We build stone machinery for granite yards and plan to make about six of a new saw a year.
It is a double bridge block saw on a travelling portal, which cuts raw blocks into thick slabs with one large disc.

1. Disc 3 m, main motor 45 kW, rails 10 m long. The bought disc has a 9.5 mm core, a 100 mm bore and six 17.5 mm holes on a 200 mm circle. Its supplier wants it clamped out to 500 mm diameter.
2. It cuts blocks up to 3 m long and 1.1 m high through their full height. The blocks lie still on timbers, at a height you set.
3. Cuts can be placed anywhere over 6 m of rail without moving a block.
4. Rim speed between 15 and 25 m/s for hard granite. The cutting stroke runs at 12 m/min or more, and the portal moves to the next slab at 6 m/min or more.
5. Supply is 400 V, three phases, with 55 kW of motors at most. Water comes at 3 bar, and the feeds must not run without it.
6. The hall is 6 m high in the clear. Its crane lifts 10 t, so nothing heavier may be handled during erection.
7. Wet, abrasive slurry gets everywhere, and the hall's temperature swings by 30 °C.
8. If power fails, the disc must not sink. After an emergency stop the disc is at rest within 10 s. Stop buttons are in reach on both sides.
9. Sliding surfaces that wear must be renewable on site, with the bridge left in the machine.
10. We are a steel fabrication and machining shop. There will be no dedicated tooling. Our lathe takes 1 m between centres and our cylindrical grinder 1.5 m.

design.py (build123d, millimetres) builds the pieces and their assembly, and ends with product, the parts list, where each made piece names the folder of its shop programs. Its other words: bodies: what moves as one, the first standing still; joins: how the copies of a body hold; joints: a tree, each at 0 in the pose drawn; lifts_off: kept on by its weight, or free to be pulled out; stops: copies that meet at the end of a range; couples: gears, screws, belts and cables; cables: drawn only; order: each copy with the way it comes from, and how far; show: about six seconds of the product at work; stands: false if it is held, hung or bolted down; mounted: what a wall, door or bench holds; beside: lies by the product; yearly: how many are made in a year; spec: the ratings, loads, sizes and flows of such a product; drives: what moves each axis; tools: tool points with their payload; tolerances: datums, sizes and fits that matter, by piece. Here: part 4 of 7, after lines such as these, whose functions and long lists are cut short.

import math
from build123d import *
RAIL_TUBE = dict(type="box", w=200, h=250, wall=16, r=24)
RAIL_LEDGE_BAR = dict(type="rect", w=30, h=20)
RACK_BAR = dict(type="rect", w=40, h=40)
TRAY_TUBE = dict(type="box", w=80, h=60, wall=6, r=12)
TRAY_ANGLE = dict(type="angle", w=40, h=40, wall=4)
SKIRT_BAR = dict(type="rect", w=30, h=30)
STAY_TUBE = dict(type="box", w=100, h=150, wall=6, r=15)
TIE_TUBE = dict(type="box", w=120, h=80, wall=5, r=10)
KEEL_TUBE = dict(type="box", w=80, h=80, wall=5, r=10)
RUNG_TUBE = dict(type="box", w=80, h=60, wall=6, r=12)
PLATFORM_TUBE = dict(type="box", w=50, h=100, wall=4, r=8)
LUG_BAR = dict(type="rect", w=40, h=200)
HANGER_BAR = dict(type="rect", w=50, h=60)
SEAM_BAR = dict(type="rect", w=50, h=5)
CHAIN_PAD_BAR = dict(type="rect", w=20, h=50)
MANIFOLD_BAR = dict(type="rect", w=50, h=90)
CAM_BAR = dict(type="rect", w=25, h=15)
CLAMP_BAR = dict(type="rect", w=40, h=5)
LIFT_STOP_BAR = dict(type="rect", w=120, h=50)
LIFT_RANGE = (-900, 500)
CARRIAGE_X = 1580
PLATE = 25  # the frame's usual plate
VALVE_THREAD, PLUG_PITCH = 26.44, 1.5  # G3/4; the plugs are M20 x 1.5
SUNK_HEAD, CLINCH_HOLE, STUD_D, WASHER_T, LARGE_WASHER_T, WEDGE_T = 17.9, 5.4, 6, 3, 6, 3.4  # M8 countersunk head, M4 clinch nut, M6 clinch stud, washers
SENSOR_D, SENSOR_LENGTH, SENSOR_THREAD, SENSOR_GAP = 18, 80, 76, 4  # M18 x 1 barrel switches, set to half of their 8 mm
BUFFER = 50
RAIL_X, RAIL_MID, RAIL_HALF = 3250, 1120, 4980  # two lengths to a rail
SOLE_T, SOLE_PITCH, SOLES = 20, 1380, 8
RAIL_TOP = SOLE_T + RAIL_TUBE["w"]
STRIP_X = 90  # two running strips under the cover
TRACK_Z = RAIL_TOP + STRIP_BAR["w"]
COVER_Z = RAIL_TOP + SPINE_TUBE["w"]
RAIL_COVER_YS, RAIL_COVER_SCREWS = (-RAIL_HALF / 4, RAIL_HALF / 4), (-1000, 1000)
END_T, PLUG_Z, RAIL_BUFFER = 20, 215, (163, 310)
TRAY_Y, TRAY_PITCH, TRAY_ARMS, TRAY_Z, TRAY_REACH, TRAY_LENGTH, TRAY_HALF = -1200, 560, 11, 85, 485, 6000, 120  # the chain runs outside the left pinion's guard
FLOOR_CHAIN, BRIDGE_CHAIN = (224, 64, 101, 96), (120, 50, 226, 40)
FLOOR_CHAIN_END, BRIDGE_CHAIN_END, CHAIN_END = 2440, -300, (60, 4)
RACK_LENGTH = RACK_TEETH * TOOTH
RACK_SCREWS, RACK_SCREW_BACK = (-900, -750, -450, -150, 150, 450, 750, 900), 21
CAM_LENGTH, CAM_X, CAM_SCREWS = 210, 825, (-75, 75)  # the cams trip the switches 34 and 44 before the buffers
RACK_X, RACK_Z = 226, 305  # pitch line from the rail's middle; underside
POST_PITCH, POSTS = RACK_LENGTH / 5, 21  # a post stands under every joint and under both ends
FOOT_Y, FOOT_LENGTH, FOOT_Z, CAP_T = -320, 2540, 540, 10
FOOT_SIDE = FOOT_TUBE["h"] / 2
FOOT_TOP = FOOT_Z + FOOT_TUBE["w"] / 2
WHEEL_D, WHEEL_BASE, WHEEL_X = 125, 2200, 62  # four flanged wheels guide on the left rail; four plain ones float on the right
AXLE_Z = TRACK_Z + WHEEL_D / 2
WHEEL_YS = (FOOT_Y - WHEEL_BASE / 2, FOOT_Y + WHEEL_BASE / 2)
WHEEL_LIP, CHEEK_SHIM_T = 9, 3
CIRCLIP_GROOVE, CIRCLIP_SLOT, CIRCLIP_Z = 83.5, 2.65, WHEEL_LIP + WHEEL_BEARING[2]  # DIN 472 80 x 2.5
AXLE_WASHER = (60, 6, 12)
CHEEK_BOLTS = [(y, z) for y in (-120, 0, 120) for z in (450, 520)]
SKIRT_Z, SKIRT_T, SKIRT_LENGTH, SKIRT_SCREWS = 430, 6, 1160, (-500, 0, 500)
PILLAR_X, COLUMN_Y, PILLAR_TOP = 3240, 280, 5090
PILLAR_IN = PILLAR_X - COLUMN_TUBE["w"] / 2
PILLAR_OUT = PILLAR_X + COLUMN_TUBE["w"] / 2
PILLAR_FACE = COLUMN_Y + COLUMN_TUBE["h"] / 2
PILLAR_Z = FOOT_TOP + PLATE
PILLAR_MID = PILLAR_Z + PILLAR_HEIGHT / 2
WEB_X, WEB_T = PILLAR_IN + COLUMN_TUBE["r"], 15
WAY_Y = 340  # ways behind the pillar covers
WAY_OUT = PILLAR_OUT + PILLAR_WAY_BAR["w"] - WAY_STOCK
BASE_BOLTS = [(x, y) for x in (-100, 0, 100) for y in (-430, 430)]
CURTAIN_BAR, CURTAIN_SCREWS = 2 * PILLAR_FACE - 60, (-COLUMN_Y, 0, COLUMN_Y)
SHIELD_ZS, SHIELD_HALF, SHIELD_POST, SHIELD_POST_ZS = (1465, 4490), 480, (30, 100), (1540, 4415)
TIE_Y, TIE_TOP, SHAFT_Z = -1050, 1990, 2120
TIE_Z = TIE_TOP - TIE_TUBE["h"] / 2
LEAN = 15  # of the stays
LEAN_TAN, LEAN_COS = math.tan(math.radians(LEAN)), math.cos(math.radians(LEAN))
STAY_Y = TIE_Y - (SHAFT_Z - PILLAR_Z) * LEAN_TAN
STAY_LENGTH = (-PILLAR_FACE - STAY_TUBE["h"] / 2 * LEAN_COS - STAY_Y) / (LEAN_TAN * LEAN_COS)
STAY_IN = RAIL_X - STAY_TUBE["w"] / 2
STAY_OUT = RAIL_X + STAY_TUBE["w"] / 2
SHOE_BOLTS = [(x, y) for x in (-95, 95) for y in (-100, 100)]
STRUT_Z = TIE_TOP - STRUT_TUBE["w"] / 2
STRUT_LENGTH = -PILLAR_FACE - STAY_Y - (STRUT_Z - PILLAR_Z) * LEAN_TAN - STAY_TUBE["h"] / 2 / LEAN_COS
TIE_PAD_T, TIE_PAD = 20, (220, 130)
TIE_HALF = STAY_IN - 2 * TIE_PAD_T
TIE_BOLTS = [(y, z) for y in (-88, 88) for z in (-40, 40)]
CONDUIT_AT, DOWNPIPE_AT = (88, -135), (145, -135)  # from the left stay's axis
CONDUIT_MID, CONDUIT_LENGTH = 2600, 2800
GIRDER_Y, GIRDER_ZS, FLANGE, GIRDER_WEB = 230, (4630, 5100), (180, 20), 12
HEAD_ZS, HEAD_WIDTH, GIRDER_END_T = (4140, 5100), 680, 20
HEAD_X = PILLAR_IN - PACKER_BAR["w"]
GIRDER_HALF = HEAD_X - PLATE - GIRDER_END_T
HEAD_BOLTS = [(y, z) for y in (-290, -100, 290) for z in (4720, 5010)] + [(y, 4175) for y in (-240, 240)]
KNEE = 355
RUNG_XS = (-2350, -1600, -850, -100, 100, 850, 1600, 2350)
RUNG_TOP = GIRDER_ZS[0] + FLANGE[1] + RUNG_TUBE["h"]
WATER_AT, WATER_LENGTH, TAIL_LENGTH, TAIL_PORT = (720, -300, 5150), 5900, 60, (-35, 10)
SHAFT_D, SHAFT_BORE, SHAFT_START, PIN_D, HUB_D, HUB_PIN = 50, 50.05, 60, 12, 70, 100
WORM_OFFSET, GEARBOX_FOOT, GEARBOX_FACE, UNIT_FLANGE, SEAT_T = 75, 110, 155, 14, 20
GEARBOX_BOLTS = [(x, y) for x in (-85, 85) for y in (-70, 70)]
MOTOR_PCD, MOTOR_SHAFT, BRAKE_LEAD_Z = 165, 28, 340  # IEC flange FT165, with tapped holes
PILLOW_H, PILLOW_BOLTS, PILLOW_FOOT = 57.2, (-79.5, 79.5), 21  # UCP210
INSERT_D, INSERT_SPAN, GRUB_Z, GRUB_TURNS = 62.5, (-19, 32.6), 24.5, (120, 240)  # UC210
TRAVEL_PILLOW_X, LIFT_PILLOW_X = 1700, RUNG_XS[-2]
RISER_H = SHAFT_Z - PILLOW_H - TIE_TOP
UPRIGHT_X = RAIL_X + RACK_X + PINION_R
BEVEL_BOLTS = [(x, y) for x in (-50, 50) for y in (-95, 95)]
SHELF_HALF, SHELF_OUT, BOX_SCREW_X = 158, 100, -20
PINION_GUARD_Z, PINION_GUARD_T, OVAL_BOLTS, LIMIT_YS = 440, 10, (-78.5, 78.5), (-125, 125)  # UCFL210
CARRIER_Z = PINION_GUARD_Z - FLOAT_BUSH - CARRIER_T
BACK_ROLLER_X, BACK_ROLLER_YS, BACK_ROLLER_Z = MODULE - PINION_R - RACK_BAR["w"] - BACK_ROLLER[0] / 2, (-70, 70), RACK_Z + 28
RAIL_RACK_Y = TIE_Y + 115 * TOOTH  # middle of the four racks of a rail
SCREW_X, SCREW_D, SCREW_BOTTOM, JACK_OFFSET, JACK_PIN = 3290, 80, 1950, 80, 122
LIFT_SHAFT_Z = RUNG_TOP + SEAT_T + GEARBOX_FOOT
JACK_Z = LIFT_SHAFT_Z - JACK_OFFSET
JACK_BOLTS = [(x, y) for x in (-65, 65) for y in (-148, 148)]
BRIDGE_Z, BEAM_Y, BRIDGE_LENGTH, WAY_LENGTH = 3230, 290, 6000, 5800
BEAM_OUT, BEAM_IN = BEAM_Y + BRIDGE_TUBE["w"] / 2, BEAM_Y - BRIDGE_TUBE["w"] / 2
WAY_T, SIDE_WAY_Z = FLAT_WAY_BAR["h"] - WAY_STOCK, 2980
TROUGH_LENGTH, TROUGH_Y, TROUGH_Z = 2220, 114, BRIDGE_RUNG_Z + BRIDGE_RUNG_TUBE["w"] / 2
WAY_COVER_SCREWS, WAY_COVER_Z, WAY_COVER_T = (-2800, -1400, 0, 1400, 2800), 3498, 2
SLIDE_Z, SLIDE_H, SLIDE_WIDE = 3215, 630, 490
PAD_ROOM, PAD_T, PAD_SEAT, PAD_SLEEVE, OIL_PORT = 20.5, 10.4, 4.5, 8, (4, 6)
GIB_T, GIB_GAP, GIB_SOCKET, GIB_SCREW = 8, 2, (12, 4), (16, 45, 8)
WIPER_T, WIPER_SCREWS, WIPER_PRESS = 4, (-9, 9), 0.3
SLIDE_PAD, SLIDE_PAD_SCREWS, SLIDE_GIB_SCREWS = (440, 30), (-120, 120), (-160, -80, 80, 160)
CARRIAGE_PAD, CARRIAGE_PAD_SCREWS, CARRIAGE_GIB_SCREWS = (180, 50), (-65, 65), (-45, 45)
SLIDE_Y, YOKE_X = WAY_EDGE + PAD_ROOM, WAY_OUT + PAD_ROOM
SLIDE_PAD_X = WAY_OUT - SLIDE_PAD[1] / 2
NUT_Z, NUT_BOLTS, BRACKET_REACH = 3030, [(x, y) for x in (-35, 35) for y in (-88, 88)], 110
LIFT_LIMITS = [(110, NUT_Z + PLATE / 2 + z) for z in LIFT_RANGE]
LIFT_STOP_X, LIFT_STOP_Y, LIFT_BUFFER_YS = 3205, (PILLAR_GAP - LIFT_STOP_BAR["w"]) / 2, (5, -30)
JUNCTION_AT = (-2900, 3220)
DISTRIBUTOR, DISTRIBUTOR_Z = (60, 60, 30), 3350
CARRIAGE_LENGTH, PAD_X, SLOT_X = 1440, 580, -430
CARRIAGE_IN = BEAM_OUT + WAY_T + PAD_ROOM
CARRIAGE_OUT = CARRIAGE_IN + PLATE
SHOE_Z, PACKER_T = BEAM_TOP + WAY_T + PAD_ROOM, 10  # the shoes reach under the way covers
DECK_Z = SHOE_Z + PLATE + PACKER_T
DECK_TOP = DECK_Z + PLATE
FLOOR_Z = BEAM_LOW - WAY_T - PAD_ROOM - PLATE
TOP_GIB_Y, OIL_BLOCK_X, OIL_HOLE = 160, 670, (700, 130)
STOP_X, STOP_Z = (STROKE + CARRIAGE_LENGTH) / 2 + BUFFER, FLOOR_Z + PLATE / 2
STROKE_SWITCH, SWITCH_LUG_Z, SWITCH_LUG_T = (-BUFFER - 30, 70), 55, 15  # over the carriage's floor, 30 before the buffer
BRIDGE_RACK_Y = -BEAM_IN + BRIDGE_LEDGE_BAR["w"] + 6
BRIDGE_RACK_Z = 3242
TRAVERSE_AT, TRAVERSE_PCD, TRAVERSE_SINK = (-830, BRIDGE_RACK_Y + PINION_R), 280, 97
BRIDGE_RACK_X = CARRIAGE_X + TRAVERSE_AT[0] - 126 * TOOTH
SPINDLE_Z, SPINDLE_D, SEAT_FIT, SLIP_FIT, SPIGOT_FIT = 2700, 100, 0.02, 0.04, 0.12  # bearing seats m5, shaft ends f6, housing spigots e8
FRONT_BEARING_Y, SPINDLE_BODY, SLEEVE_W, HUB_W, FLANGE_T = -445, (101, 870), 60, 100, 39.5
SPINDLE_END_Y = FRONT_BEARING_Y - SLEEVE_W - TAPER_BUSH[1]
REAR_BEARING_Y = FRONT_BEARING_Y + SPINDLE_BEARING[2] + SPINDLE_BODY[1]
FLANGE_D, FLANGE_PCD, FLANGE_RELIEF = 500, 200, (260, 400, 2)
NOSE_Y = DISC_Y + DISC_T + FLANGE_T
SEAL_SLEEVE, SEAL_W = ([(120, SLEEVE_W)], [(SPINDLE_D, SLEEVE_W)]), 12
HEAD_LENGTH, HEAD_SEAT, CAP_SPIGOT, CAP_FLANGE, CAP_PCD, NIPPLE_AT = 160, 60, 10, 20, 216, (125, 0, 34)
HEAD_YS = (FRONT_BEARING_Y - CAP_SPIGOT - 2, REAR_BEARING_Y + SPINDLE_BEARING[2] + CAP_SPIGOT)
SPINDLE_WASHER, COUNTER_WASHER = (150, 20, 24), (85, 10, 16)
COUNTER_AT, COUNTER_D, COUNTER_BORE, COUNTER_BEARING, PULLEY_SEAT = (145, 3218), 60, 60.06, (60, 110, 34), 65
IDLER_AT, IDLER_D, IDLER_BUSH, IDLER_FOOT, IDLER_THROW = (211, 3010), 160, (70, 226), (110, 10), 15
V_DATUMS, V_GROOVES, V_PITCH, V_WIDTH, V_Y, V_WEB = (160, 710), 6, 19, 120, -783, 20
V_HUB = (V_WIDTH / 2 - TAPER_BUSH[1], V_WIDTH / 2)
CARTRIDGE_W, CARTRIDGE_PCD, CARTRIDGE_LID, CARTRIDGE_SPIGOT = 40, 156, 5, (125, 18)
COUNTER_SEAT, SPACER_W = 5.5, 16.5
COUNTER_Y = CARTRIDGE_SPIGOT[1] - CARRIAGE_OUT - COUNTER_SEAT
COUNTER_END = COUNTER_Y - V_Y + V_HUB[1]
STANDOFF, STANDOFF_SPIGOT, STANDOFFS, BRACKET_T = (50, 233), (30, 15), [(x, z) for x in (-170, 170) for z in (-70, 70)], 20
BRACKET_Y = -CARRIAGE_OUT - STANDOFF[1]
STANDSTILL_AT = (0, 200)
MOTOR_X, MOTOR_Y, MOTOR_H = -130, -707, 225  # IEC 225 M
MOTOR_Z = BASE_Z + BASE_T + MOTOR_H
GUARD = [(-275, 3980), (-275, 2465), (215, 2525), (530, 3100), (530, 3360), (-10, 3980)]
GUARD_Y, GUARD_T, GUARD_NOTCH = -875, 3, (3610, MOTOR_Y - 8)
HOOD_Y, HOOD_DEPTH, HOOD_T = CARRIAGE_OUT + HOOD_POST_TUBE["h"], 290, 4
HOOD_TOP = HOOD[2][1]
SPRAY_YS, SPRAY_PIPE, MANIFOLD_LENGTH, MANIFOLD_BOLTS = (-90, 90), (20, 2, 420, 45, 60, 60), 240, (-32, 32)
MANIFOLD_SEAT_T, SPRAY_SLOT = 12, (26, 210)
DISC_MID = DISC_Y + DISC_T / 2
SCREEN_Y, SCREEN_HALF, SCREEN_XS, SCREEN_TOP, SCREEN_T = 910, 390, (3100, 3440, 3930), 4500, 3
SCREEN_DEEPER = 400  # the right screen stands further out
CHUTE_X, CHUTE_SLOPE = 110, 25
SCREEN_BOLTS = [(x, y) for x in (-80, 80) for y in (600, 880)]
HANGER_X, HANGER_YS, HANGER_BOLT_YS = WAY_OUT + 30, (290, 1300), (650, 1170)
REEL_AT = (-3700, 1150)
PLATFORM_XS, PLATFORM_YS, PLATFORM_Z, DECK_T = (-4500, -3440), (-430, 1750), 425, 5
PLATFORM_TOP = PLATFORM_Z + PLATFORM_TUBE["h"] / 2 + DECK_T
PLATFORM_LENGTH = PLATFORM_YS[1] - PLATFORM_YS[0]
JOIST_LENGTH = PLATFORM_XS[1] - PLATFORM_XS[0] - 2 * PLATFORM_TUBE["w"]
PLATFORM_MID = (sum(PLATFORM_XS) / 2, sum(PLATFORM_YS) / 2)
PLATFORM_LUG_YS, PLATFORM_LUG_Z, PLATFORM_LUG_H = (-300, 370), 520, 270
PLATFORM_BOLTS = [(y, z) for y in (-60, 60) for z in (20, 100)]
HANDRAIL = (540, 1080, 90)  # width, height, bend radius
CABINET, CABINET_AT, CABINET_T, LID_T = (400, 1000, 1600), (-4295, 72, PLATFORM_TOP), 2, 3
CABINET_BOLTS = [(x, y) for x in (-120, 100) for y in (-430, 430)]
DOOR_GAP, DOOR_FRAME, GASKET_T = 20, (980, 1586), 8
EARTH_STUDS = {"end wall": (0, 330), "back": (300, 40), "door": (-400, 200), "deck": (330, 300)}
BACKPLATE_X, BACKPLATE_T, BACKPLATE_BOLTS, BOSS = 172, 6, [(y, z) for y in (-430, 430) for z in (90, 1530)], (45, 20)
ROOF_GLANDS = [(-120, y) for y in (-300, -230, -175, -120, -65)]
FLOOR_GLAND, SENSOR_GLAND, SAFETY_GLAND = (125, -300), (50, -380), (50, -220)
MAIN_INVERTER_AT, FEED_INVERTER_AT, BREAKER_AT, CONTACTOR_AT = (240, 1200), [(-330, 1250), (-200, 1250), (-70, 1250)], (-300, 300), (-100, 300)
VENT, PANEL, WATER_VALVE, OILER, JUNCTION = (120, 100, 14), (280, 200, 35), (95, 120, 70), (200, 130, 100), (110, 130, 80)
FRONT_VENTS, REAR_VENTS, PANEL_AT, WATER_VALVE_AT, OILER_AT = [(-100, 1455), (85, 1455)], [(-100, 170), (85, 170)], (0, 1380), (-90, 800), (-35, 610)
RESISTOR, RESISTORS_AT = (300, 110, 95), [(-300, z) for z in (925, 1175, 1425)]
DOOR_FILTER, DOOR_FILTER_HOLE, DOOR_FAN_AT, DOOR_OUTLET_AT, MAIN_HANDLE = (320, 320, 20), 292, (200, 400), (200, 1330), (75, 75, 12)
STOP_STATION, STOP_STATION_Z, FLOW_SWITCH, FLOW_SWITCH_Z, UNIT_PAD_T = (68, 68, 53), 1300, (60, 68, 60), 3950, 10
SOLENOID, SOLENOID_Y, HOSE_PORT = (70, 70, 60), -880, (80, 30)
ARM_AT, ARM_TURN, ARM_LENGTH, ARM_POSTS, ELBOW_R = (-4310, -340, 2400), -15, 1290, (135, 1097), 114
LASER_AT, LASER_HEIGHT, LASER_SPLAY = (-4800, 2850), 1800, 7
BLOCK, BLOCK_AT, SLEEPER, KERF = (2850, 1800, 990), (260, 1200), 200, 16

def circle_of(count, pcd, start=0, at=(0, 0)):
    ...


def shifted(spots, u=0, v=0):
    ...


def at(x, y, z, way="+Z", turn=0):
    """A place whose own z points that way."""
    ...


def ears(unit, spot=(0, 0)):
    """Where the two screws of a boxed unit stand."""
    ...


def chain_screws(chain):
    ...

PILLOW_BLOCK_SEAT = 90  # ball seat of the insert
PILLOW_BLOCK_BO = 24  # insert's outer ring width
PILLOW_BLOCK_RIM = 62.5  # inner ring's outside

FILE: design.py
def make_pillow_block_outer_ring():
    with BuildPart() as ring:
        Sphere(PILLOW_BLOCK_SEAT / 2)
        Cylinder(PILLOW_BLOCK_SEAT, PILLOW_BLOCK_BO, mode=Mode.INTERSECT)
        Cylinder(PILLOW_BLOCK_RIM / 2 + 0.05, PILLOW_BLOCK_BO, mode=Mode.SUBTRACT)
        with Locations((0, 0, -PILLOW_BLOCK_BO / 2), (0, 0, PILLOW_BLOCK_BO / 2)):
            Cylinder(0.2 * PILLOW_BLOCK_RIM + 0.3 * PILLOW_BLOCK_SEAT, 2.4, mode=Mode.SUBTRACT)  # the seals lie a little deep
    return Location((0, 0, PILLOW_H), (90, 0, 0)) * ring.part


OVAL_A = 197  # length of the flange
OVAL_W = 115  # width of the flange
OVAL_E = 2 * OVAL_BOLTS[1]  # bolt spacing
OVAL_HOLE = 19  # bolt hole
OVAL_G = 16  # flange thickness
OVAL_HUB = 40  # height of the housing
OVAL_I = 22  # height of the bearing's middle
OVAL_SEAT = 90  # ball seat of the insert
OVAL_BO = 24  # insert's outer ring width
OVAL_RIM = 62.5  # inner ring's outside


def make_flange_bearing_unit_oval_housing():
    with BuildPart() as housing:
        with BuildSketch():
            Circle(OVAL_W / 2)
            with Locations((-OVAL_E / 2, 0), (OVAL_E / 2, 0)):
                Circle((OVAL_A - OVAL_E) / 2)
            make_hull()
        extrude(amount=OVAL_G)
        fillet(housing.edges().group_by(Axis.Z)[-1], 1.5)
        with Locations((0, 0, OVAL_G)):
            Cone(OVAL_W / 2 - 2, 0.46 * OVAL_W, OVAL_HUB - OVAL_G, align=(Align.CENTER, Align.CENTER, Align.MIN))
        with Locations(Pos(0, 0, (OVAL_G + OVAL_HUB) / 2 + 1) * Rot(0, 0, -50) * Rot(0, 90, 0)):  # the grease nipple
            Cylinder(3.5, OVAL_W / 2 + 4, align=(Align.CENTER, Align.CENTER, Align.MIN))
            Cylinder(2.2, OVAL_W / 2 + 8, align=(Align.CENTER, Align.CENTER, Align.MIN))
        with Locations((0, 0, OVAL_I)):
            Sphere(OVAL_SEAT / 2 + 0.05, mode=Mode.SUBTRACT)  # the insert swivels in this seat
        with Locations((0, 0, OVAL_I / 2)):
            Box(OVAL_SEAT + 0.1, OVAL_BO + 0.6, OVAL_I, mode=Mode.SUBTRACT)  # the insert goes in here, turned on edge
        Cylinder(0.43 * OVAL_W, 0.7 * OVAL_G, mode=Mode.SUBTRACT)  # the back is hollow
        with Locations((-OVAL_E / 2, 0), (OVAL_E / 2, 0)):
            Cylinder(OVAL_HOLE / 2, 3 * OVAL_G, mode=Mode.SUBTRACT)
    return housing.part


def make_flange_bearing_unit_oval_outer_ring():
    with BuildPart() as ring:
        Sphere(OVAL_SEAT / 2)
        Cylinder(OVAL_SEAT, OVAL_BO, mode=Mode.INTERSECT)
        Cylinder(OVAL_RIM / 2 + 0.05, OVAL_BO, mode=Mode.SUBTRACT)
        with Locations((0, 0, -OVAL_BO / 2), (0, 0, OVAL_BO / 2)):
            Cylinder(0.2 * OVAL_RIM + 0.3 * OVAL_SEAT, 2.4, mode=Mode.SUBTRACT)  # the seals lie a little deep
    return Pos(0, 0, OVAL_I) * ring.part


GREASE_NIPPLE_D = 6  # thread, major diameter
GREASE_NIPPLE_DEEP = 5.5  # length of the thread
GREASE_NIPPLE_AF = 7  # hexagon, across flats
GREASE_NIPPLE_BODY = 3  # height of the hexagon
GREASE_NIPPLE_ANGLE = 0  # the head's lean from the thread's axis
GREASE_NIPPLE_Z = 3  # height at which the head's axis leaves the thread's
GREASE_NIPPLE_OUT = 0  # along the head's axis to its foot
GREASE_NIPPLE_HEAD = 6.5  # diameter of the head's bead, which the coupler grips


def make_grease_nipple_nipple():
    lean = math.radians(GREASE_NIPPLE_ANGLE)
    along = (math.sin(lean), 0, math.cos(lean))
    with BuildPart() as nipple:
        Cylinder(GREASE_NIPPLE_D / 2, GREASE_NIPPLE_DEEP, align=(Align.CENTER, Align.CENTER, Align.MAX))
        chamfer(nipple.edges().group_by(Axis.Z)[0], 0.6)
        with BuildSketch():
            RegularPolygon(GREASE_NIPPLE_AF / 2, 6, major_radius=False, rotation=30)  # a flat faces +x
        extrude(amount=GREASE_NIPPLE_BODY)
        with BuildSketch(Plane(origin=(0, 0, GREASE_NIPPLE_Z), x_dir=(along[2], 0, -along[0]), z_dir=(0, -1, 0))):  # half the head
            f = GREASE_NIPPLE_OUT
            Polygon((0, 0), (3, 0), (3, f), (2.45, f + 1.4), (2.45, f + 2.8), (GREASE_NIPPLE_HEAD / 2, f + 3.8), (GREASE_NIPPLE_HEAD / 2, f + 4.9), (1.6, f + 7.5), (0, f + 7.5), align=None)
        revolve(axis=Axis((0, 0, GREASE_NIPPLE_Z), along))
        with Locations(Plane(origin=(0, 0, GREASE_NIPPLE_Z), x_dir=(along[2], 0, -along[0]), z_dir=along).offset(GREASE_NIPPLE_OUT + 7.5)):
            Cylinder(1, 1, mode=Mode.SUBTRACT)
            with Locations((0, 0, -0.9)):
                Sphere(0.9)  # the ball that closes it
        with Locations((0, 0, -GREASE_NIPPLE_DEEP)):
            Cylinder(1.25, GREASE_NIPPLE_DEEP + GREASE_NIPPLE_Z, align=(Align.CENTER, Align.CENTER, Align.MIN), mode=Mode.SUBTRACT)
    return nipple.part


SCREW_PLUG_D = 20  # thread's major diameter
SCREW_PLUG_L = 14  # length under the collar
SCREW_PLUG_COLLAR = 25  # collar diameter
SCREW_PLUG_C = 4  # collar thickness
SCREW_PLUG_S = 10  # hexagon across flats, socket or head
SCREW_PLUG_SOCKET = 7.5  # socket depth, 0 with a hexagon head
SCREW_PLUG_HEAD = 0  # hexagon head's height above the collar, 0 with a socket


def make_screw_plug_plug():
    with BuildPart() as plug:
        Cylinder(SCREW_PLUG_D / 2, SCREW_PLUG_L, align=(Align.CENTER, Align.CENTER, Align.MAX))
        chamfer(plug.edges().group_by(Axis.Z)[0], 0.7 * PLUG_PITCH)
        with BuildSketch():  # the undercut where the thread runs out
            Circle(SCREW_PLUG_D / 2 + 1)
            Circle(SCREW_PLUG_D / 2 - 0.8 * PLUG_PITCH, mode=Mode.SUBTRACT)
        extrude(amount=-1.5 * PLUG_PITCH, mode=Mode.SUBTRACT)
        Cylinder(SCREW_PLUG_COLLAR / 2, SCREW_PLUG_C, align=(Align.CENTER, Align.CENTER, Align.MIN))
        chamfer(plug.edges().group_by(Axis.Z)[-1], 0.5)
        if SCREW_PLUG_HEAD:
            with BuildPart(mode=Mode.PRIVATE) as head:
                with BuildSketch(Plane.XY.offset(SCREW_PLUG_C)):
                    RegularPolygon(SCREW_PLUG_S / 2, 6, major_radius=False)
                extrude(amount=SCREW_PLUG_HEAD)
                with Locations((0, 0, SCREW_PLUG_C)):  # the corners are turned off at 30 degrees
                    Cone(SCREW_PLUG_S * 0.475 + 1.732 * SCREW_PLUG_HEAD, SCREW_PLUG_S * 0.475, SCREW_PLUG_HEAD, align=(Align.CENTER, Align.CENTER, Align.MIN), mode=Mode.INTERSECT)
            add(head.part)
        if SCREW_PLUG_SOCKET:
            with BuildSketch(Plane.XY.offset(SCREW_PLUG_C)):
                RegularPolygon(SCREW_PLUG_S / 2, 6, major_radius=False)
            extrude(amount=-SCREW_PLUG_SOCKET, mode=Mode.SUBTRACT)
    return plug.part


CIRCLIP_T = 2.5  # ring thickness
CIRCLIP_LUG = 8.5  # height of the lugs, across the ring
CIRCLIP_B = 7  # ring's width opposite the gap
CIRCLIP_HOLE = 3  # plier holes
CIRCLIP_GAP = 16  # gap between the lugs, fitted


def make_circlip_ring():
    outer = CIRCLIP_GROOVE / 2  # it presses on the groove's floor
    reach, across = outer - CIRCLIP_LUG + CIRCLIP_HOLE, CIRCLIP_GAP / 2 + CIRCLIP_HOLE  # a plier hole from the middle of the ring, and of the gap
    turn = math.asin(across / reach)
    with BuildPart() as ring:
        with BuildSketch() as flat:
            Circle(outer + CIRCLIP_B)
            with Locations((0, -0.2 * CIRCLIP_B)):
                Circle(outer - 0.8 * CIRCLIP_B, mode=Mode.SUBTRACT)  # off centre: the ring thins towards its lugs
            with Locations(Location((0, 0, 0), (0, 0, math.degrees(turn)))):
                with Locations((-CIRCLIP_GAP / 4, -outer)):
                    Rectangle(2 * CIRCLIP_HOLE + CIRCLIP_GAP / 2, 2 * CIRCLIP_LUG)
            mirror(about=Plane.YZ)
            Circle(outer, mode=Mode.INTERSECT)
            Rectangle(CIRCLIP_GAP, 2 * outer, align=(Align.CENTER, Align.MAX), mode=Mode.SUBTRACT)
            fillet(flat.vertices(), 0.2 * CIRCLIP_B)
            with Locations(*[(side * across, -reach * math.cos(turn)) for side in (-1, 1)]):
                Circle(CIRCLIP_HOLE / 2, mode=Mode.SUBTRACT)  # for the pliers
        extrude(amount=CIRCLIP_T)
    return ring.part


SEALING_RING_HOLE = 20.2  # true inside
SEALING_RING_OD = 24  # outside, nominal
SEALING_RING_T = 1.5  # thickness, new


def make_sealing_ring_ring():
    with BuildPart() as ring:
        with BuildSketch():
            Circle(SEALING_RING_OD / 2)
            Circle(SEALING_RING_HOLE / 2, mode=Mode.SUBTRACT)
        extrude(amount=SEALING_RING_T)
        chamfer(ring.edges(), 0.1)  # punched and tumbled
    return ring.part


# ---------------------------------------------------------------- places, body by body
SIDES = (-1, 1)
WAY_X, WAY_OF_Y = {-1: "-X", 1: "+X"}, {-1: "-Y", 1: "+Y"}


def side(s, x, y, z):
    """A place on the right side, or the same on the left, turned half round."""
    return at(s * x, y, z, turn=90 - 90 * s)


def pair(x, y, z):
    return [side(s, x, y, z) for s in SIDES]


def twins(x, y, z):
    return [Pos(s * x, y, z) for s in SIDES]


def corners(x, y, z):
    """Four places whose own x and y point away from the portal's middle."""
    return [Location(Plane((s * x, t * y, z), x_dir=(s, 0, 0), z_dir=(0, 0, s * t))) for s in SIDES for t in SIDES]


def facing(origin, z_dir, y_dir):
    return Location(Plane(origin, x_dir=Vector(*y_dir).cross(Vector(*z_dir)), z_dir=z_dir))


def on(places, spots, z=0, way="+Z"):
    """The spots (x, y) at height z, in each of the places."""
    return [p * at(x, y, z, way) for p in places for x, y in spots]


def within(places, *inner):
    return [p * q for p in places for q in inner]


def cross_pin(x, y, z, way):
    return at(x, y, z, way) * Pos(0, 0, -HUB_D / 2)


def pad_screws(pads, screws):
    return on(pads, [(x, 0) for x in screws], PAD_SEAT)


def gib_screws(pads, sockets):
    return on(pads, [(x, 0) for x in sockets], GIB_SOCKET[1] - GIB_T, "-Z")


def gib_nuts(pads, sockets):
    return on(pads, [(x, 0) for x in sockets], -GIB_T - GIB_GAP - PLATE, "-Z")


def wiper_screws(wipers):
    return within(wipers, *[at(WIPER_T, y, -GIB_T / 2, "+X") for y in WIPER_SCREWS])


def grub_screws(inserts):
    return within(inserts, *[Rot(0, 0, turn) * at(SHAFT_D / 2 + 8, 0, GRUB_Z, "+X") for turn in GRUB_TURNS])


def on_spindle(y, way="+Y"):
    return at(CARRIAGE_X, y, SPINDLE_Z, way)


def on_counter(y):
    return at(CARRIAGE_X + COUNTER_AT[0], y, COUNTER_AT[1], "-Y")


def on_carriage(y, spots, way="-Y"):
    return [at(CARRIAGE_X + x, y, z, way) for x, z in spots]


def on_backplate(spots, out=0):
    return [IN_CABINET * Location(Plane((BACKPLATE_X - out, y, z), x_dir=(0, -1, 0), z_dir=(-1, 0, 0))) for y, z in spots]


def on_end_wall(s, spots):
    return [IN_CABINET * at(x, s * CABINET[1] / 2, z, WAY_OF_Y[s]) for x, z in spots]


IN_CABINET = Pos(*CABINET_AT)
IN_CARRIAGE = Pos(CARRIAGE_X, 0, 0)
RAIL_HALVES = [Pos(s * RAIL_X, RAIL_MID + t * RAIL_HALF / 2, 0) for s in SIDES for t in SIDES]
RAIL_COVERS = on(RAIL_HALVES, [(0, y) for y in RAIL_COVER_YS], COVER_Z)
RAIL_RACKS = [at(s * (RAIL_X + RACK_X), RAIL_RACK_Y + (k - 1.5) * RACK_LENGTH, RACK_Z, turn=-90 * s) for s in SIDES for k in range(4)]
RAIL_RACK_SCREWS = on(RAIL_RACKS, [(x, -RACK_SCREW_BACK) for x in RACK_SCREWS], RACK_BAR["h"])
CAMS = [RAIL_RACKS[k] * Pos(x, -RACK_SCREW_BACK, RACK_BAR["h"] + CAM_BAR["h"] / 2) for k, x in ((0, -CAM_X), (3, CAM_X))]
del RAIL_RACK_SCREWS[4 * len(RACK_SCREWS) - 2:4 * len(RACK_SCREWS)], RAIL_RACK_SCREWS[:2]  # here the cams' screws hold the rack too
LEDGE_X, LEDGE_Z = RAIL_X + RACK_X - RACK_SCREW_BACK, RACK_Z - RAIL_LEDGE_BAR["h"]
RAIL_FLANK = RAIL_X + RAIL_TUBE["h"] / 2
TRAY_X = 10 + TRAY_HALF - RAIL_FLANK - TRAY_REACH
JOIST_YS = [PLATFORM_MID[1] + (k - 1.5) * (PLATFORM_LENGTH - PLATFORM_TUBE["w"]) / 3 for k in range(4)]
FLOOR_CHAIN_ENDS = [at(TRAY_X, FLOOR_CHAIN_END, TRAY_Z + TRAY_ANGLE["wall"], turn=90), at(TRAY_X, JOIST_YS[2], PLATFORM_Z - PLATFORM_TUBE["h"] / 2 - CHAIN_PAD_BAR["w"], "-Z", 90)]
BRIDGE_CHAIN_ENDS = [Pos(BRIDGE_CHAIN_END, TROUGH_Y, TROUGH_Z + 3), IN_CARRIAGE * at(BRIDGE_CHAIN_END, TROUGH_Y, DECK_Z - RUNG_TUBE["w"], "-Z")]

WHEELS = [at(s * RAIL_X + t * WHEEL_X, y, AXLE_Z, WAY_X[t]) for s in SIDES for y in WHEEL_YS for t in SIDES]
AXLES = within(WHEELS, Pos(0, 0, WHEEL_LIP))
CHEEKS = [Pos(s * RAIL_X, y, AXLE_Z) * side(t, FOOT_SIDE + CHEEK_SHIM_T, 0, 0) for s in SIDES for y in WHEEL_YS for t in SIDES]
SKIRTS = [side(-s, FOOT_SIDE + SKIRT_BAR["h"] - RAIL_X, 0, SKIRT_Z) for s in SIDES]
CURTAIN = side(-1, SKIRT_BAR["h"] - PILLAR_IN, 0, 2870)
STAYS = within(twins(RAIL_X, STAY_Y, PILLAR_Z), Rot(-LEAN, 0, 0))
SHELVES = pair(UPRIGHT_X, TIE_Y, TIE_TOP)
BEVELS = pair(UPRIGHT_X, TIE_Y, SHAFT_Z)
PINION_GUARDS = pair(UPRIGHT_X, TIE_Y, PINION_GUARD_Z)
FLANGE_UNITS = within(PINION_GUARDS, Rot(0, 0, 90))
BACK_ROLLERS = on(pair(UPRIGHT_X, TIE_Y, BACK_ROLLER_Z), [(BACK_ROLLER_X, y) for y in BACK_ROLLER_YS])
LIFT_STOP_OFF = BUFFER + LIFT_STOP_BAR["h"] / 2
LIFT_STOPS = within(pair(LIFT_STOP_X, 0, NUT_Z), Pos(0, LIFT_STOP_Y, LIFT_RANGE[0] - LIFT_STOP_OFF), at(0, -LIFT_STOP_Y, LIFT_RANGE[1] + PLATE + LIFT_STOP_OFF, "-Z"))
PIPE_TAILS = [Pos(*WATER_AT) * at(s * WATER_LENGTH / 2, 0, 0, WAY_X[s]) for s in SIDES]
DOWNPIPE_TAILS = [STAYS[0] * at(*DOWNPIPE_AT, CONDUIT_MID, way, 180) * Pos(0, 0, CONDUIT_LENGTH / 2) for way in ("-Z", "+Z")]
SHIELD_POSTS = [at(s * WAY_OUT, t * WAY_Y, z, WAY_X[s]) for s in SIDES for t in SIDES for z in SHIELD_POST_ZS]
GEARBOX_SEATS = [Pos(0, TIE_Y, TIE_TOP), Pos(0, JACK_OFFSET, RUNG_TOP)]
WORM_CASES = [Pos(0, TIE_Y, SHAFT_Z), at(0, JACK_OFFSET, LIFT_SHAFT_Z, "-Y", 180)]
PORTAL_MOTORS = within(WORM_CASES, Pos(0, -WORM_OFFSET, GEARBOX_FACE))
PORTAL_MOTORS[0] *= Rot(0, 0, -90)
PILLOWS = within(twins(TRAVEL_PILLOW_X, TIE_Y, SHAFT_Z) + twins(LIFT_PILLOW_X, JACK_OFFSET, LIFT_SHAFT_Z), Pos(0, 0, -PILLOW_H))
PILLOW_BLOCKS = within(PILLOWS, Rot(0, 0, 90))
PILLOW_INSERTS = within(PILLOWS, at(0, 0, PILLOW_H, "+X"))
FLANGE_INSERTS = {s: [p * at(0, 0, OVAL_I, turn=180)] for s, p in zip(SIDES, PINION_GUARDS)}
JACKS = twins(SCREW_X, 0, JACK_Z)
SCREENS = pair(RAIL_X, SCREEN_Y, FOOT_TOP)
SCREEN_WINGS = within([Pos(0, SCREEN_Y, 0)], *corners(SCREEN_XS[0], SCREEN_HALF, (SCREEN_TOP + FOOT_TOP + 1) / 2))
SCREEN_ROOFS = pair(RAIL_X, SCREEN_Y, SCREEN_TOP)
CHUTES = within(SCREENS, Pos(CHUTE_X, 0, 8) * Rot(0, -CHUTE_SLOPE, 0))
STATION_PADS = within(STAYS, at(0, STAY_TUBE["h"] / 2, (STOP_STATION_Z - PILLAR_Z) / LEAN_COS, "+Y")) + [at(s * RAIL_X, SCREEN_Y + SCREEN_HALF, STOP_STATION_Z, "+Y") for s in SIDES]
STATIONS = within(STATION_PADS, Pos(0, 0, UNIT_PAD_T))
SOLENOID_VALVE = at(RAIL_X, SOLENOID_Y, FOOT_TOP, turn=90)
PLATFORM_LUGS = [Pos(-RAIL_X - FOOT_SIDE - LUG_BAR["w"] / 2, y, PLATFORM_LUG_Z) for y in PLATFORM_LUG_YS]
HANDRAIL_FOOT = Pos(PLATFORM_XS[0] + 25, PLATFORM_YS[1] - 25, PLATFORM_TOP)
DOOR = IN_CABINET * Pos(-CABINET[0] / 2, 0, CABINET[2] / 2)
LOCK = DOOR * at(0, CABINET[1] / 2 - 60, 0, "-X")
HINGES = [DOOR * Pos(DOOR_GAP - 0.5, -CABINET[1] / 2, z) for z in (-550, 550)]
VENTS = on_end_wall(-1, FRONT_VENTS) + on_end_wall(1, REAR_VENTS)
WALL_UNITS = [(VENTS, VENT), (on_end_wall(1, [PANEL_AT]), PANEL), (on_end_wall(-1, [WATER_VALVE_AT]), WATER_VALVE), (on_end_wall(-1, [OILER_AT]), OILER)]
RESISTORS = [IN_CABINET * facing((CABINET[0] / 2, y, z), (1, 0, 0), (0, 0, 1)) for y, z in RESISTORS_AT]
DOOR_UNITS = [IN_CABINET * facing((-CABINET[0] / 2, y, z), (-1, 0, 0), (0, 0, 1)) for y, z in (DOOR_FAN_AT, DOOR_OUTLET_AT, BREAKER_AT)]
DOOR_SCREWS = on(DOOR_UNITS[:2], ears(DOOR_FILTER)) + on(DOOR_UNITS[2:], ears(MAIN_HANDLE))
WALL_SCREWS = [place for places, unit in WALL_UNITS + [(RESISTORS, RESISTOR)] for place in on(places, ears(unit))]
EARTH_LUGS = within([IN_CABINET], at(EARTH_STUDS["end wall"][0], CABINET[1] / 2 - CABINET_T, EARTH_STUDS["end wall"][1], "-Y"), at(CABINET[0] / 2, *EARTH_STUDS["back"], "+X", 90),
                    at(CABINET_T - CABINET[0] / 2, *EARTH_STUDS["door"], "+X"), at(*EARTH_STUDS["deck"], 0, turn=90))
BIG_GLANDS = [IN_CABINET * Pos(*ROOF_GLANDS[0], CABINET[2]), IN_CABINET * Pos(*FLOOR_GLAND, LID_T)]
SMALL_GLANDS = on([IN_CABINET], ROOF_GLANDS[1:], CABINET[2]) + [IN_CABINET * Pos(*SENSOR_GLAND, LID_T)]
ARM = at(*ARM_AT, turn=ARM_TURN)
LASER = Pos(*LASER_AT, 8)
LASER_SPREAD = LASER_HEIGHT * math.tan(math.radians(LASER_SPLAY)) + 25
BRIDGE_RACK = Pos(BRIDGE_RACK_X, BRIDGE_RACK_Y, BRIDGE_RACK_Z)
WAY_COVERS = [at(0, t * BEAM_OUT, WAY_COVER_Z, turn=90 + 90 * t) for t in SIDES]
STOPS = pair(STOP_X, 0, STOP_Z)
STROKE_SWITCHES = on(STOPS, [STROKE_SWITCH])
WEAR_SWITCHES = within(pair(SCREW_X, 0, NUT_Z + STROKE_SWITCH[0]), at(0, 0, 0, "-Y", 90))
ON_GIB = Pos(0, 0, GIB_GAP + GIB_T)  # a pad's own y points to its oil line
SLIDE_PADS = [facing((s * SLIDE_PAD_X, t * SLIDE_Y, SLIDE_Z), (0, -t, 0), (-s, 0, 0)) * ON_GIB for s in SIDES for t in SIDES]
SLIDE_PADS += [facing((s * YOKE_X, t * WAY_Y, SLIDE_Z), (-s, 0, 0), (0, -t, 0)) * ON_GIB for s in SIDES for t in SIDES]
SLIDE_WIPERS = within(SLIDE_PADS, *pair(SLIDE_PAD[0] / 2, 0, 0))
BRIDGE_OIL_BLOCKS = [facing((s * BRIDGE_LENGTH / 2, 0, DISTRIBUTOR_Z), (-s, 0, 0), (0, 0, 1)) for s in SIDES]
CARRIAGE_OIL_BLOCKS = on_carriage(-CARRIAGE_OUT, [(s * OIL_BLOCK_X, DISTRIBUTOR_Z) for s in SIDES])
JUNCTION_BOX = at(JUNCTION_AT[0], -BEAM_OUT, JUNCTION_AT[1], "-Y")
TOP_PADS = [IN_CARRIAGE * facing((s * PAD_X, t * BEAM_Y, SHOE_Z), (0, 0, -1), (0, -t, 0)) * ON_GIB for s in SIDES for t in SIDES]
SET_PADS = [IN_CARRIAGE * facing((s * PAD_X, t * BEAM_Y, FLOOR_Z + PLATE), (0, 0, 1), (0, t, 0)) * ON_GIB for s in SIDES for t in SIDES]
SET_PADS += [IN_CARRIAGE * facing((s * PAD_X, t * CARRIAGE_IN, SIDE_WAY_Z), (0, -t, 0), (0, 0, -1)) * ON_GIB for s in SIDES for t in SIDES]
CARRIAGE_PADS = TOP_PADS + SET_PADS
CARRIAGE_WIPERS = within(CARRIAGE_PADS, *pair(CARRIAGE_PAD[0] / 2, 0, 0))
PLANET = IN_CARRIAGE * Pos(*TRAVERSE_AT, DECK_TOP)
TRAVERSE_MOTOR = PLANET * at(0, 0, -TRAVERSE_SINK, turn=90)
HEADS = [on_spindle(HEAD_YS[0]), on_spindle(HEAD_YS[1], "-Y")]
CAPS = within(HEADS, Pos(0, 0, -CAP_FLANGE - 2 * SEAL_W))
SPINDLE_BEARINGS = [on_spindle(FRONT_BEARING_Y), on_spindle(REAR_BEARING_Y)]
SPINDLE_ENDS = [on_spindle(SPINDLE_END_Y, "-Y"), on_spindle(NOSE_Y)]
CARTRIDGES = [on_counter(face + CARTRIDGE_SPIGOT[1]) for face in (-CARRIAGE_OUT, BRACKET_Y - BRACKET_T)]
STANDSTILL_SWITCH = on_counter(V_Y - V_HUB[0] + SENSOR_GAP) * at(*STANDSTILL_AT, 0, "-Z")
COUNTER_BEARINGS = within(CARTRIDGES, Pos(0, 0, COUNTER_SEAT))
IDLER = on_carriage(-CARRIAGE_OUT, [IDLER_AT])
SMALL_LOCKS = on([on_spindle(NOSE_Y)], circle_of(6, FLANGE_PCD, 30)) + [on_counter(COUNTER_Y - COUNTER_END - COUNTER_WASHER[1])]
MAIN_MOTOR = IN_CARRIAGE * Pos(MOTOR_X, MOTOR_Y, MOTOR_Z)
IN_GUARD = IN_CARRIAGE * Pos(0, GUARD_Y, SPINDLE_Z)
IN_HOOD = IN_CARRIAGE * Pos(0, HOOD_Y, SPINDLE_Z)
HOOD_BACK = HOOD_Y + HOOD_T + HOOD_DEPTH
GUARD_SLOPE = math.degrees(math.atan2(GUARD[5][1] - GUARD[4][1], GUARD[4][0] - GUARD[5][0]))
FLOW_PAD = at(CARRIAGE_X, HOOD_Y, FLOW_SWITCH_Z, "-Y", 90)
FLOW_MONITOR = FLOW_PAD * Pos(0, 0, UNIT_PAD_T)
MANIFOLD = IN_CARRIAGE * Pos(0, DISC_MID, HOOD_TOP + MANIFOLD_SEAT_T + MANIFOLD_BAR["w"] / 2)
MANIFOLD_ENDS = [MANIFOLD * at(0, t * MANIFOLD_LENGTH / 2, 0, WAY_OF_Y[t]) for t in SIDES]

LAYOUT = {
    "rails": {
        "Sole plate": [Pos(s * RAIL_X, RAIL_MID + (k - (SOLES - 1) / 2) * SOLE_PITCH, 0) for s in SIDES for k in range(SOLES)],
        "Rail beam": within(RAIL_HALVES, Pos(0, 0, (SOLE_T + RAIL_TOP) / 2)),
        "Running strip": [p * Pos(t * STRIP_X, 0, (RAIL_TOP + TRACK_Z) / 2) for t in SIDES for p in RAIL_HALVES],
        "Rail spine": within(RAIL_HALVES, Pos(0, 0, (RAIL_TOP + COVER_Z) / 2)),
        "Rail cover": RAIL_COVERS,
        "Cover screw": on(RAIL_COVERS, [(0, y) for y in RAIL_COVER_SCREWS], 2),
        "Rail end": [side(s, RAIL_X, RAIL_MID + t * (RAIL_HALF + END_T / 2), 0) for s in SIDES for t in SIDES],
        "Plug": [at(s * RAIL_X, RAIL_MID + t * (RAIL_HALF + END_T), PLUG_Z, WAY_OF_Y[t]) for s in SIDES for t in SIDES],
        "Buffer": [at(s * (RAIL_X + RAIL_BUFFER[0]), RAIL_MID + t * RAIL_HALF, RAIL_BUFFER[1], WAY_OF_Y[-t]) for s in SIDES for t in SIDES],
        "Rack post": [side(s, RAIL_FLANK, RAIL_RACK_Y + (k - (POSTS - 1) / 2) * POST_PITCH, LEDGE_Z) for s in SIDES for k in range(POSTS)],
        "Rail ledge": [at(s * LEDGE_X, RAIL_RACK_Y + t * RACK_LENGTH, (LEDGE_Z + RACK_Z) / 2, turn=90) for s in SIDES for t in SIDES],
        "Rack": RAIL_RACKS,
        "Rack screw": RAIL_RACK_SCREWS,
        "Limit cam": CAMS,
        "Cam screw": on(CAMS, [(x, 0) for x in CAM_SCREWS], CAM_BAR["h"] / 2),
        "Tray arm": [Pos(-RAIL_FLANK - TRAY_REACH / 2, TRAY_Y + 50 + k * TRAY_PITCH, TRAY_Z - TRAY_TUBE["h"] / 2) for k in range(TRAY_ARMS)],
        "Tray rail": within([Pos(TRAY_X, TRAY_Y + TRAY_LENGTH / 2, TRAY_Z)], *pair(-TRAY_HALF, 0, 0)),
        "Floor chain end": FLOOR_CHAIN_ENDS[:1],
        "Chain screw": on(FLOOR_CHAIN_ENDS[:1], chain_screws(FLOOR_CHAIN), CHAIN_END[1]),
        "Chain nut": on(FLOOR_CHAIN_ENDS[:1], chain_screws(FLOOR_CHAIN), -TRAY_ANGLE["wall"], "-Z"),
        "Laser foot": [Pos(*LASER_AT, 0)],
        "Laser leg": [LASER * Rot(0, 0, turn) * Pos(0, -LASER_SPREAD, 0) * Rot(-LASER_SPLAY, 0, 0) for turn in (0, 180)],
        "Laser table": [LASER * Pos(0, 0, LASER_HEIGHT)],
        "Line laser": [LASER * at(0, 0, LASER_HEIGHT + 8, turn=90)],
        "Unit screw": on([LASER], [(-55, 0), (55, 0)], LASER_HEIGHT + 12),
        "Sleeper": within([Pos(*BLOCK_AT, 0)], *twins(1000, 0, 0)),
        "Stone block": [Pos(*BLOCK_AT, SLEEPER)],
    },
    "portal": {
        "Left foot": [Pos(-RAIL_X, FOOT_Y, FOOT_Z)],
        "Right foot": [Pos(RAIL_X, FOOT_Y, FOOT_Z)],
        "Foot cap": [Pos(s * RAIL_X, FOOT_Y + t * (FOOT_LENGTH + CAP_T) / 2, FOOT_Z) for s in SIDES for t in SIDES],
        "Cheek": CHEEKS,
        "Cheek shim": CHEEKS,
        "Cheek bolt": within(CHEEKS, *[at(PLATE, y, z - AXLE_Z, "+X") for y, z in CHEEK_BOLTS]),
        "Axle": AXLES,
        "Wheel bearing inner ring": AXLES,
        "Axle washer": within(AXLES, at(0, 0, 0, "-Z")),
        "Axle bolt": within(AXLES, at(0, 0, -AXLE_WASHER[1], "-Z")),
        "Skirt bar": within(SKIRTS, Pos(-SKIRT_BAR["h"] / 2, 0, 0)),
        "Skirt": SKIRTS,
        "Curtain bar": [CURTAIN * Pos(-SKIRT_BAR["h"] / 2, 0, 0)],
        "Curtain": [CURTAIN],
        "Skirt clamp": within(SKIRTS, Pos(SKIRT_T + CLAMP_BAR["h"] / 2, 0, 0)),
        "Curtain clamp": [CURTAIN * Pos(SKIRT_T + CLAMP_BAR["h"] / 2, 0, 0)],
        "Skirt bolt": [p * at(SKIRT_T + CLAMP_BAR["h"], y, 0, "+X") for places, ys in ((SKIRTS, SKIRT_SCREWS), ([CURTAIN], CURTAIN_SCREWS)) for p in places for y in ys],
        "Pinion guard": PINION_GUARDS,
        "Flange unit": FLANGE_UNITS,
        "Flange ring": FLANGE_UNITS,
        "Flange unit bolt": on(PINION_GUARDS, [(0, y) for y in OVAL_BOLTS], OVAL_G),
        "Float bush": on(PINION_GUARDS, [(0, y) for y in OVAL_BOLTS]),
        "Pinion carrier": pair(UPRIGHT_X, TIE_Y, CARRIER_Z),
        "Roller hanger": BACK_ROLLERS,
        "Back roller stud": BACK_ROLLERS,
        "Pillar base": pair(RAIL_X, 0, FOOT_TOP),
        "Base bolt": on(twins(RAIL_X, 0, PILLAR_Z), BASE_BOLTS + shifted(SHOE_BOLTS, 0, STAY_Y)),
        "Column": [at(s * PILLAR_X, t * COLUMN_Y, PILLAR_MID, turn=90 - 90 * t) for s in SIDES for t in SIDES],
        "Column cap": [Pos(s * (PILLAR_IN + WAY_OUT) / 2, t * COLUMN_Y, PILLAR_TOP) for s in SIDES for t in SIDES],
        "Pillar web": twins(WEB_X + WEB_T / 2, 0, PILLAR_MID),
        "Pillar way": corners(PILLAR_OUT, WAY_Y, PILLAR_MID),
        "Pillar head": twins(HEAD_X - PLATE / 2, 0, HEAD_ZS[0]),
        "Head packer": [Pos(s * (PILLAR_IN + HEAD_X) / 2, t * 300, HEAD_ZS[0]) for s in SIDES for t in SIDES],
        "Jack seat": pair(SCREW_X, 0, JACK_Z),
        "Lift stop": LIFT_STOPS,
        "Buffer": [stop * Pos(0, y, LIFT_STOP_BAR["h"] / 2) for stop, y in zip(LIFT_STOPS, 2 * LIFT_BUFFER_YS)],
        "Stay": STAYS,
        "Stay head": within(STAYS, Pos(0, -STAY_TUBE["h"] / 2, STAY_LENGTH)),
        "Stay cheek": within(STAYS, *twins(STAY_TUBE["w"] / 2 - 3, 0, STAY_LENGTH)),
        "Stay shoe": twins(RAIL_X, STAY_Y, FOOT_TOP),
        "Strut": twins(RAIL_X, -PILLAR_FACE - STRUT_LENGTH, STRUT_Z),
        "Tie pad": pair(STAY_IN - TIE_PAD_T, TIE_Y, TIE_Z),
        "Shelf": SHELVES,
        "Shelf gusset": pair(STAY_OUT, TIE_Y - 60, TIE_TOP - SEAT_T),
        "Reducer cover": SHELVES,
        "Reducer cover end": within(SHELVES, Pos(SHELF_OUT, 0, 0)),
        "Cover screw": within(SHELVES, *[at(BOX_SCREW_X, t * (SHELF_HALF + 2.2), -SEAT_T / 2, WAY_OF_Y[t]) for t in SIDES]),
        "Shield post": SHIELD_POSTS,
        "Pillar shield": pair(WAY_OUT + SHIELD_POST[1], 0, SHIELD_ZS[0]),
        "Shield bolt": within(SHIELD_POSTS, Pos(0, 0, SHIELD_POST[1] + 2)),
        "Pipe lug": [STAYS[0] * Pos(0, 0, CONDUIT_MID + z) for z in (-900, 1000)],
        "Conduit": [STAYS[0] * Pos(*CONDUIT_AT, CONDUIT_MID)],
        "Conduit bush": [STAYS[0] * at(*CONDUIT_AT, CONDUIT_MID, way) * Pos(0, 0, CONDUIT_LENGTH / 2) for way in ("-Z", "+Z")],
        "Downpipe": [STAYS[0] * Pos(*DOWNPIPE_AT, CONDUIT_MID)],
        "Gauge tail": DOWNPIPE_TAILS[:1],
        "Downpipe tail": DOWNPIPE_TAILS[1:],
        "Tie end": pair(TIE_HALF, TIE_Y, TIE_Z),
        "Tie bolt": [at(s * TIE_HALF, TIE_Y + y, TIE_Z + z, WAY_X[-s]) for s in SIDES for y, z in TIE_BOLTS],
        "Cross tie": twins(TIE_HALF / 2, TIE_Y, TIE_Z),
        "Tie keel": [Pos(0, TIE_Y, TIE_Z - (TIE_TUBE["h"] + KEEL_TUBE["h"]) / 2)],
        "Girder flange": [Pos(0, t * GIRDER_Y, z) for z in (GIRDER_ZS[0], GIRDER_ZS[1] - FLANGE[1]) for t in SIDES],
        "Front web": [Pos(0, -GIRDER_Y, sum(GIRDER_ZS) / 2)],
        "Rear web": [Pos(0, GIRDER_Y, sum(GIRDER_ZS) / 2)],
        "Girder rung": [at(x, 0, RUNG_TOP - RUNG_TUBE["h"] / 2, turn=90) for x in RUNG_XS]
        + [at(s * RUNG_XS[-3], 0, GIRDER_ZS[1] - FLANGE[1] - RUNG_TUBE["h"] / 2, turn=90) for s in SIDES],
        "Girder end": twins(GIRDER_HALF + GIRDER_END_T / 2, 0, HEAD_ZS[0]),
        "Girder bolt": [at(s * GIRDER_HALF, y, z, WAY_X[-s]) for s in SIDES for y, z in HEAD_BOLTS],
        "Knee side": [side(s, GIRDER_HALF, t * (GIRDER_Y + FLANGE[0] / 2 - 16), GIRDER_ZS[0]) for s in SIDES for t in SIDES],
        "Knee plate": within(pair(GIRDER_HALF - KNEE / 2, 0, GIRDER_ZS[0] - KNEE / 2), Rot(0, 45, 0)),
        "Pipe saddle": [Pos(x, *WATER_AT[1:]) for x in (-2100, 400, 2900)],
        "Water pipe": [Pos(*WATER_AT)],
        "Pipe tail": PIPE_TAILS,
        "Gearbox seat": GEARBOX_SEATS,
        "Worm case": WORM_CASES,
        "Gearbox bolt": on(GEARBOX_SEATS, GEARBOX_BOLTS, SEAT_T + UNIT_FLANGE),
        "Feed stator": PORTAL_MOTORS,
        "Feed brake": PORTAL_MOTORS,
        "Feed encoder": PORTAL_MOTORS,
        "Motor bolt": on(PORTAL_MOTORS, circle_of(4, MOTOR_PCD, 45), -UNIT_FLANGE, "-Z"),
        "Riser": within(PILLOWS, Pos(0, 0, -RISER_H)),
        "Pillow block": PILLOW_BLOCKS,
        "Pillow ring": PILLOW_BLOCKS,
        "Pillow washer": on(PILLOWS, [(0, y) for y in PILLOW_BOLTS], PILLOW_FOOT),
        "Pillow bolt": on(PILLOWS, [(0, y) for y in PILLOW_BOLTS], PILLOW_FOOT + WASHER_T),
        "Bevel case": BEVELS,
        "Bevel bolt": on(SHELVES, BEVEL_BOLTS, UNIT_FLANGE),
        "Jack case": JACKS,
        "Jack bearing": within(JACKS, Pos(0, 0, 22)),
        "Jack bolt": on(JACKS, JACK_BOLTS, PLATE),
        "Sensor": [Pos(-LEDGE_X, TIE_Y + y, RACK_Z + RACK_BAR["h"] + CAM_BAR["h"] + SENSOR_GAP) for y in LIMIT_YS] + [at(BRACKET_REACH + SENSOR_GAP - SCREW_X, y, z, "+X") for y, z in LIFT_LIMITS],
        "Sensor nut": [at(-LEDGE_X, TIE_Y + y, PINION_GUARD_Z - PINION_GUARD_T, "-Z") for y in LIMIT_YS] + [at(-WEB_X, y, z, "+X") for y, z in LIFT_LIMITS],
        "Screen back": [SCREENS[0], SCREENS[1] * Pos(SCREEN_DEEPER, 0, 0)],
        "Screen wing": SCREEN_WINGS[:2],
        "Deep screen wing": SCREEN_WINGS[2:],
        "Screen floor": SCREENS[:1],
        "Deep screen floor": SCREENS[1:],
        "Screen chute": CHUTES[:1],
        "Deep screen chute": CHUTES[1:],
        "Seam strip": [Pos(x, SCREEN_Y + SCREEN_HALF + SEAM_BAR["h"] / 2, FOOT_TOP + 10) for x in (-SCREEN_XS[1], SCREEN_XS[1], SCREEN_XS[1] + SCREEN_DEEPER)],
        "Lifting eye": [at(s * x, y, z, turn=90) for x, y, z in ((RUNG_XS[-3], 0, GIRDER_ZS[1] - FLANGE[1]), (HANGER_X + 80, SCREEN_Y, SCREEN_TOP + 6)) for s in SIDES],
        "Unit pad": STATION_PADS,
        "Stop station": STATIONS,
        "Station button": within(STATIONS, Pos(0, 0, STOP_STATION[2])),
        "Solenoid valve": [SOLENOID_VALVE],
        "Station screw": on(STATIONS, ears(STOP_STATION), 4) + on([SOLENOID_VALVE], ears(SOLENOID), 4),
        "Screen roof": SCREEN_ROOFS[:1],
        "Deep screen roof": SCREEN_ROOFS[1:],
        "Screen bolt": on(twins(RAIL_X, 0, FOOT_TOP), SCREEN_BOLTS, 8),
        "Screen hanger": twins(HANGER_X, HANGER_YS[0], SCREEN_TOP + 6 + HANGER_BAR["w"] / 2),
        "Hanger bolt": [at(s * HANGER_X, y, SCREEN_TOP, "-Z") for s in SIDES for y in HANGER_BOLT_YS],
        "Hose hook": [Pos(REEL_AT[0], SCREEN_Y + SCREEN_HALF, REEL_AT[1])],
        "Platform beam": [at(PLATFORM_MID[0] + s * (JOIST_LENGTH + PLATFORM_TUBE["w"]) / 2, PLATFORM_MID[1], PLATFORM_Z, turn=90) for s in SIDES],
        "Platform joist": [Pos(PLATFORM_MID[0], y, PLATFORM_Z) for y in JOIST_YS],
        "Chain pad": [FLOOR_CHAIN_ENDS[1] * Pos(0, 0, -CHAIN_PAD_BAR["w"] / 2)],
        "Floor chain end": FLOOR_CHAIN_ENDS[1:],
        "Chain screw": on(FLOOR_CHAIN_ENDS[1:], chain_screws(FLOOR_CHAIN), CHAIN_END[1]),
        "Platform lug": PLATFORM_LUGS,
        "Platform bolt": within(PLATFORM_LUGS, *[at(-LUG_BAR["w"] / 2, y, z, "-X") for y, z in PLATFORM_BOLTS]),
        "Platform deck": [Pos(*PLATFORM_MID, PLATFORM_TOP)],
        "Handrail": [HANDRAIL_FOOT],
        "Knee rail": [HANDRAIL_FOOT * Pos(HANDRAIL[0] / 2, 0, 350)],
        "Cabinet shell": [IN_CABINET],
        "Cabinet floor": [IN_CABINET],
        "Cabinet roof": [IN_CABINET * Pos(0, 0, CABINET[2])],
        "Cabinet bolt": on([IN_CABINET], CABINET_BOLTS, LID_T),
        "Cabinet nut": on([IN_CABINET], CABINET_BOLTS, -DECK_T, "-Z"),
        "Cabinet sill": [IN_CABINET * at(DOOR_GAP - CABINET[0] / 2, 0, z, way) for z, way in ((LID_T, "+Z"), (CABINET[2] - LID_T, "-Z"))],
        "Cabinet door": [DOOR],
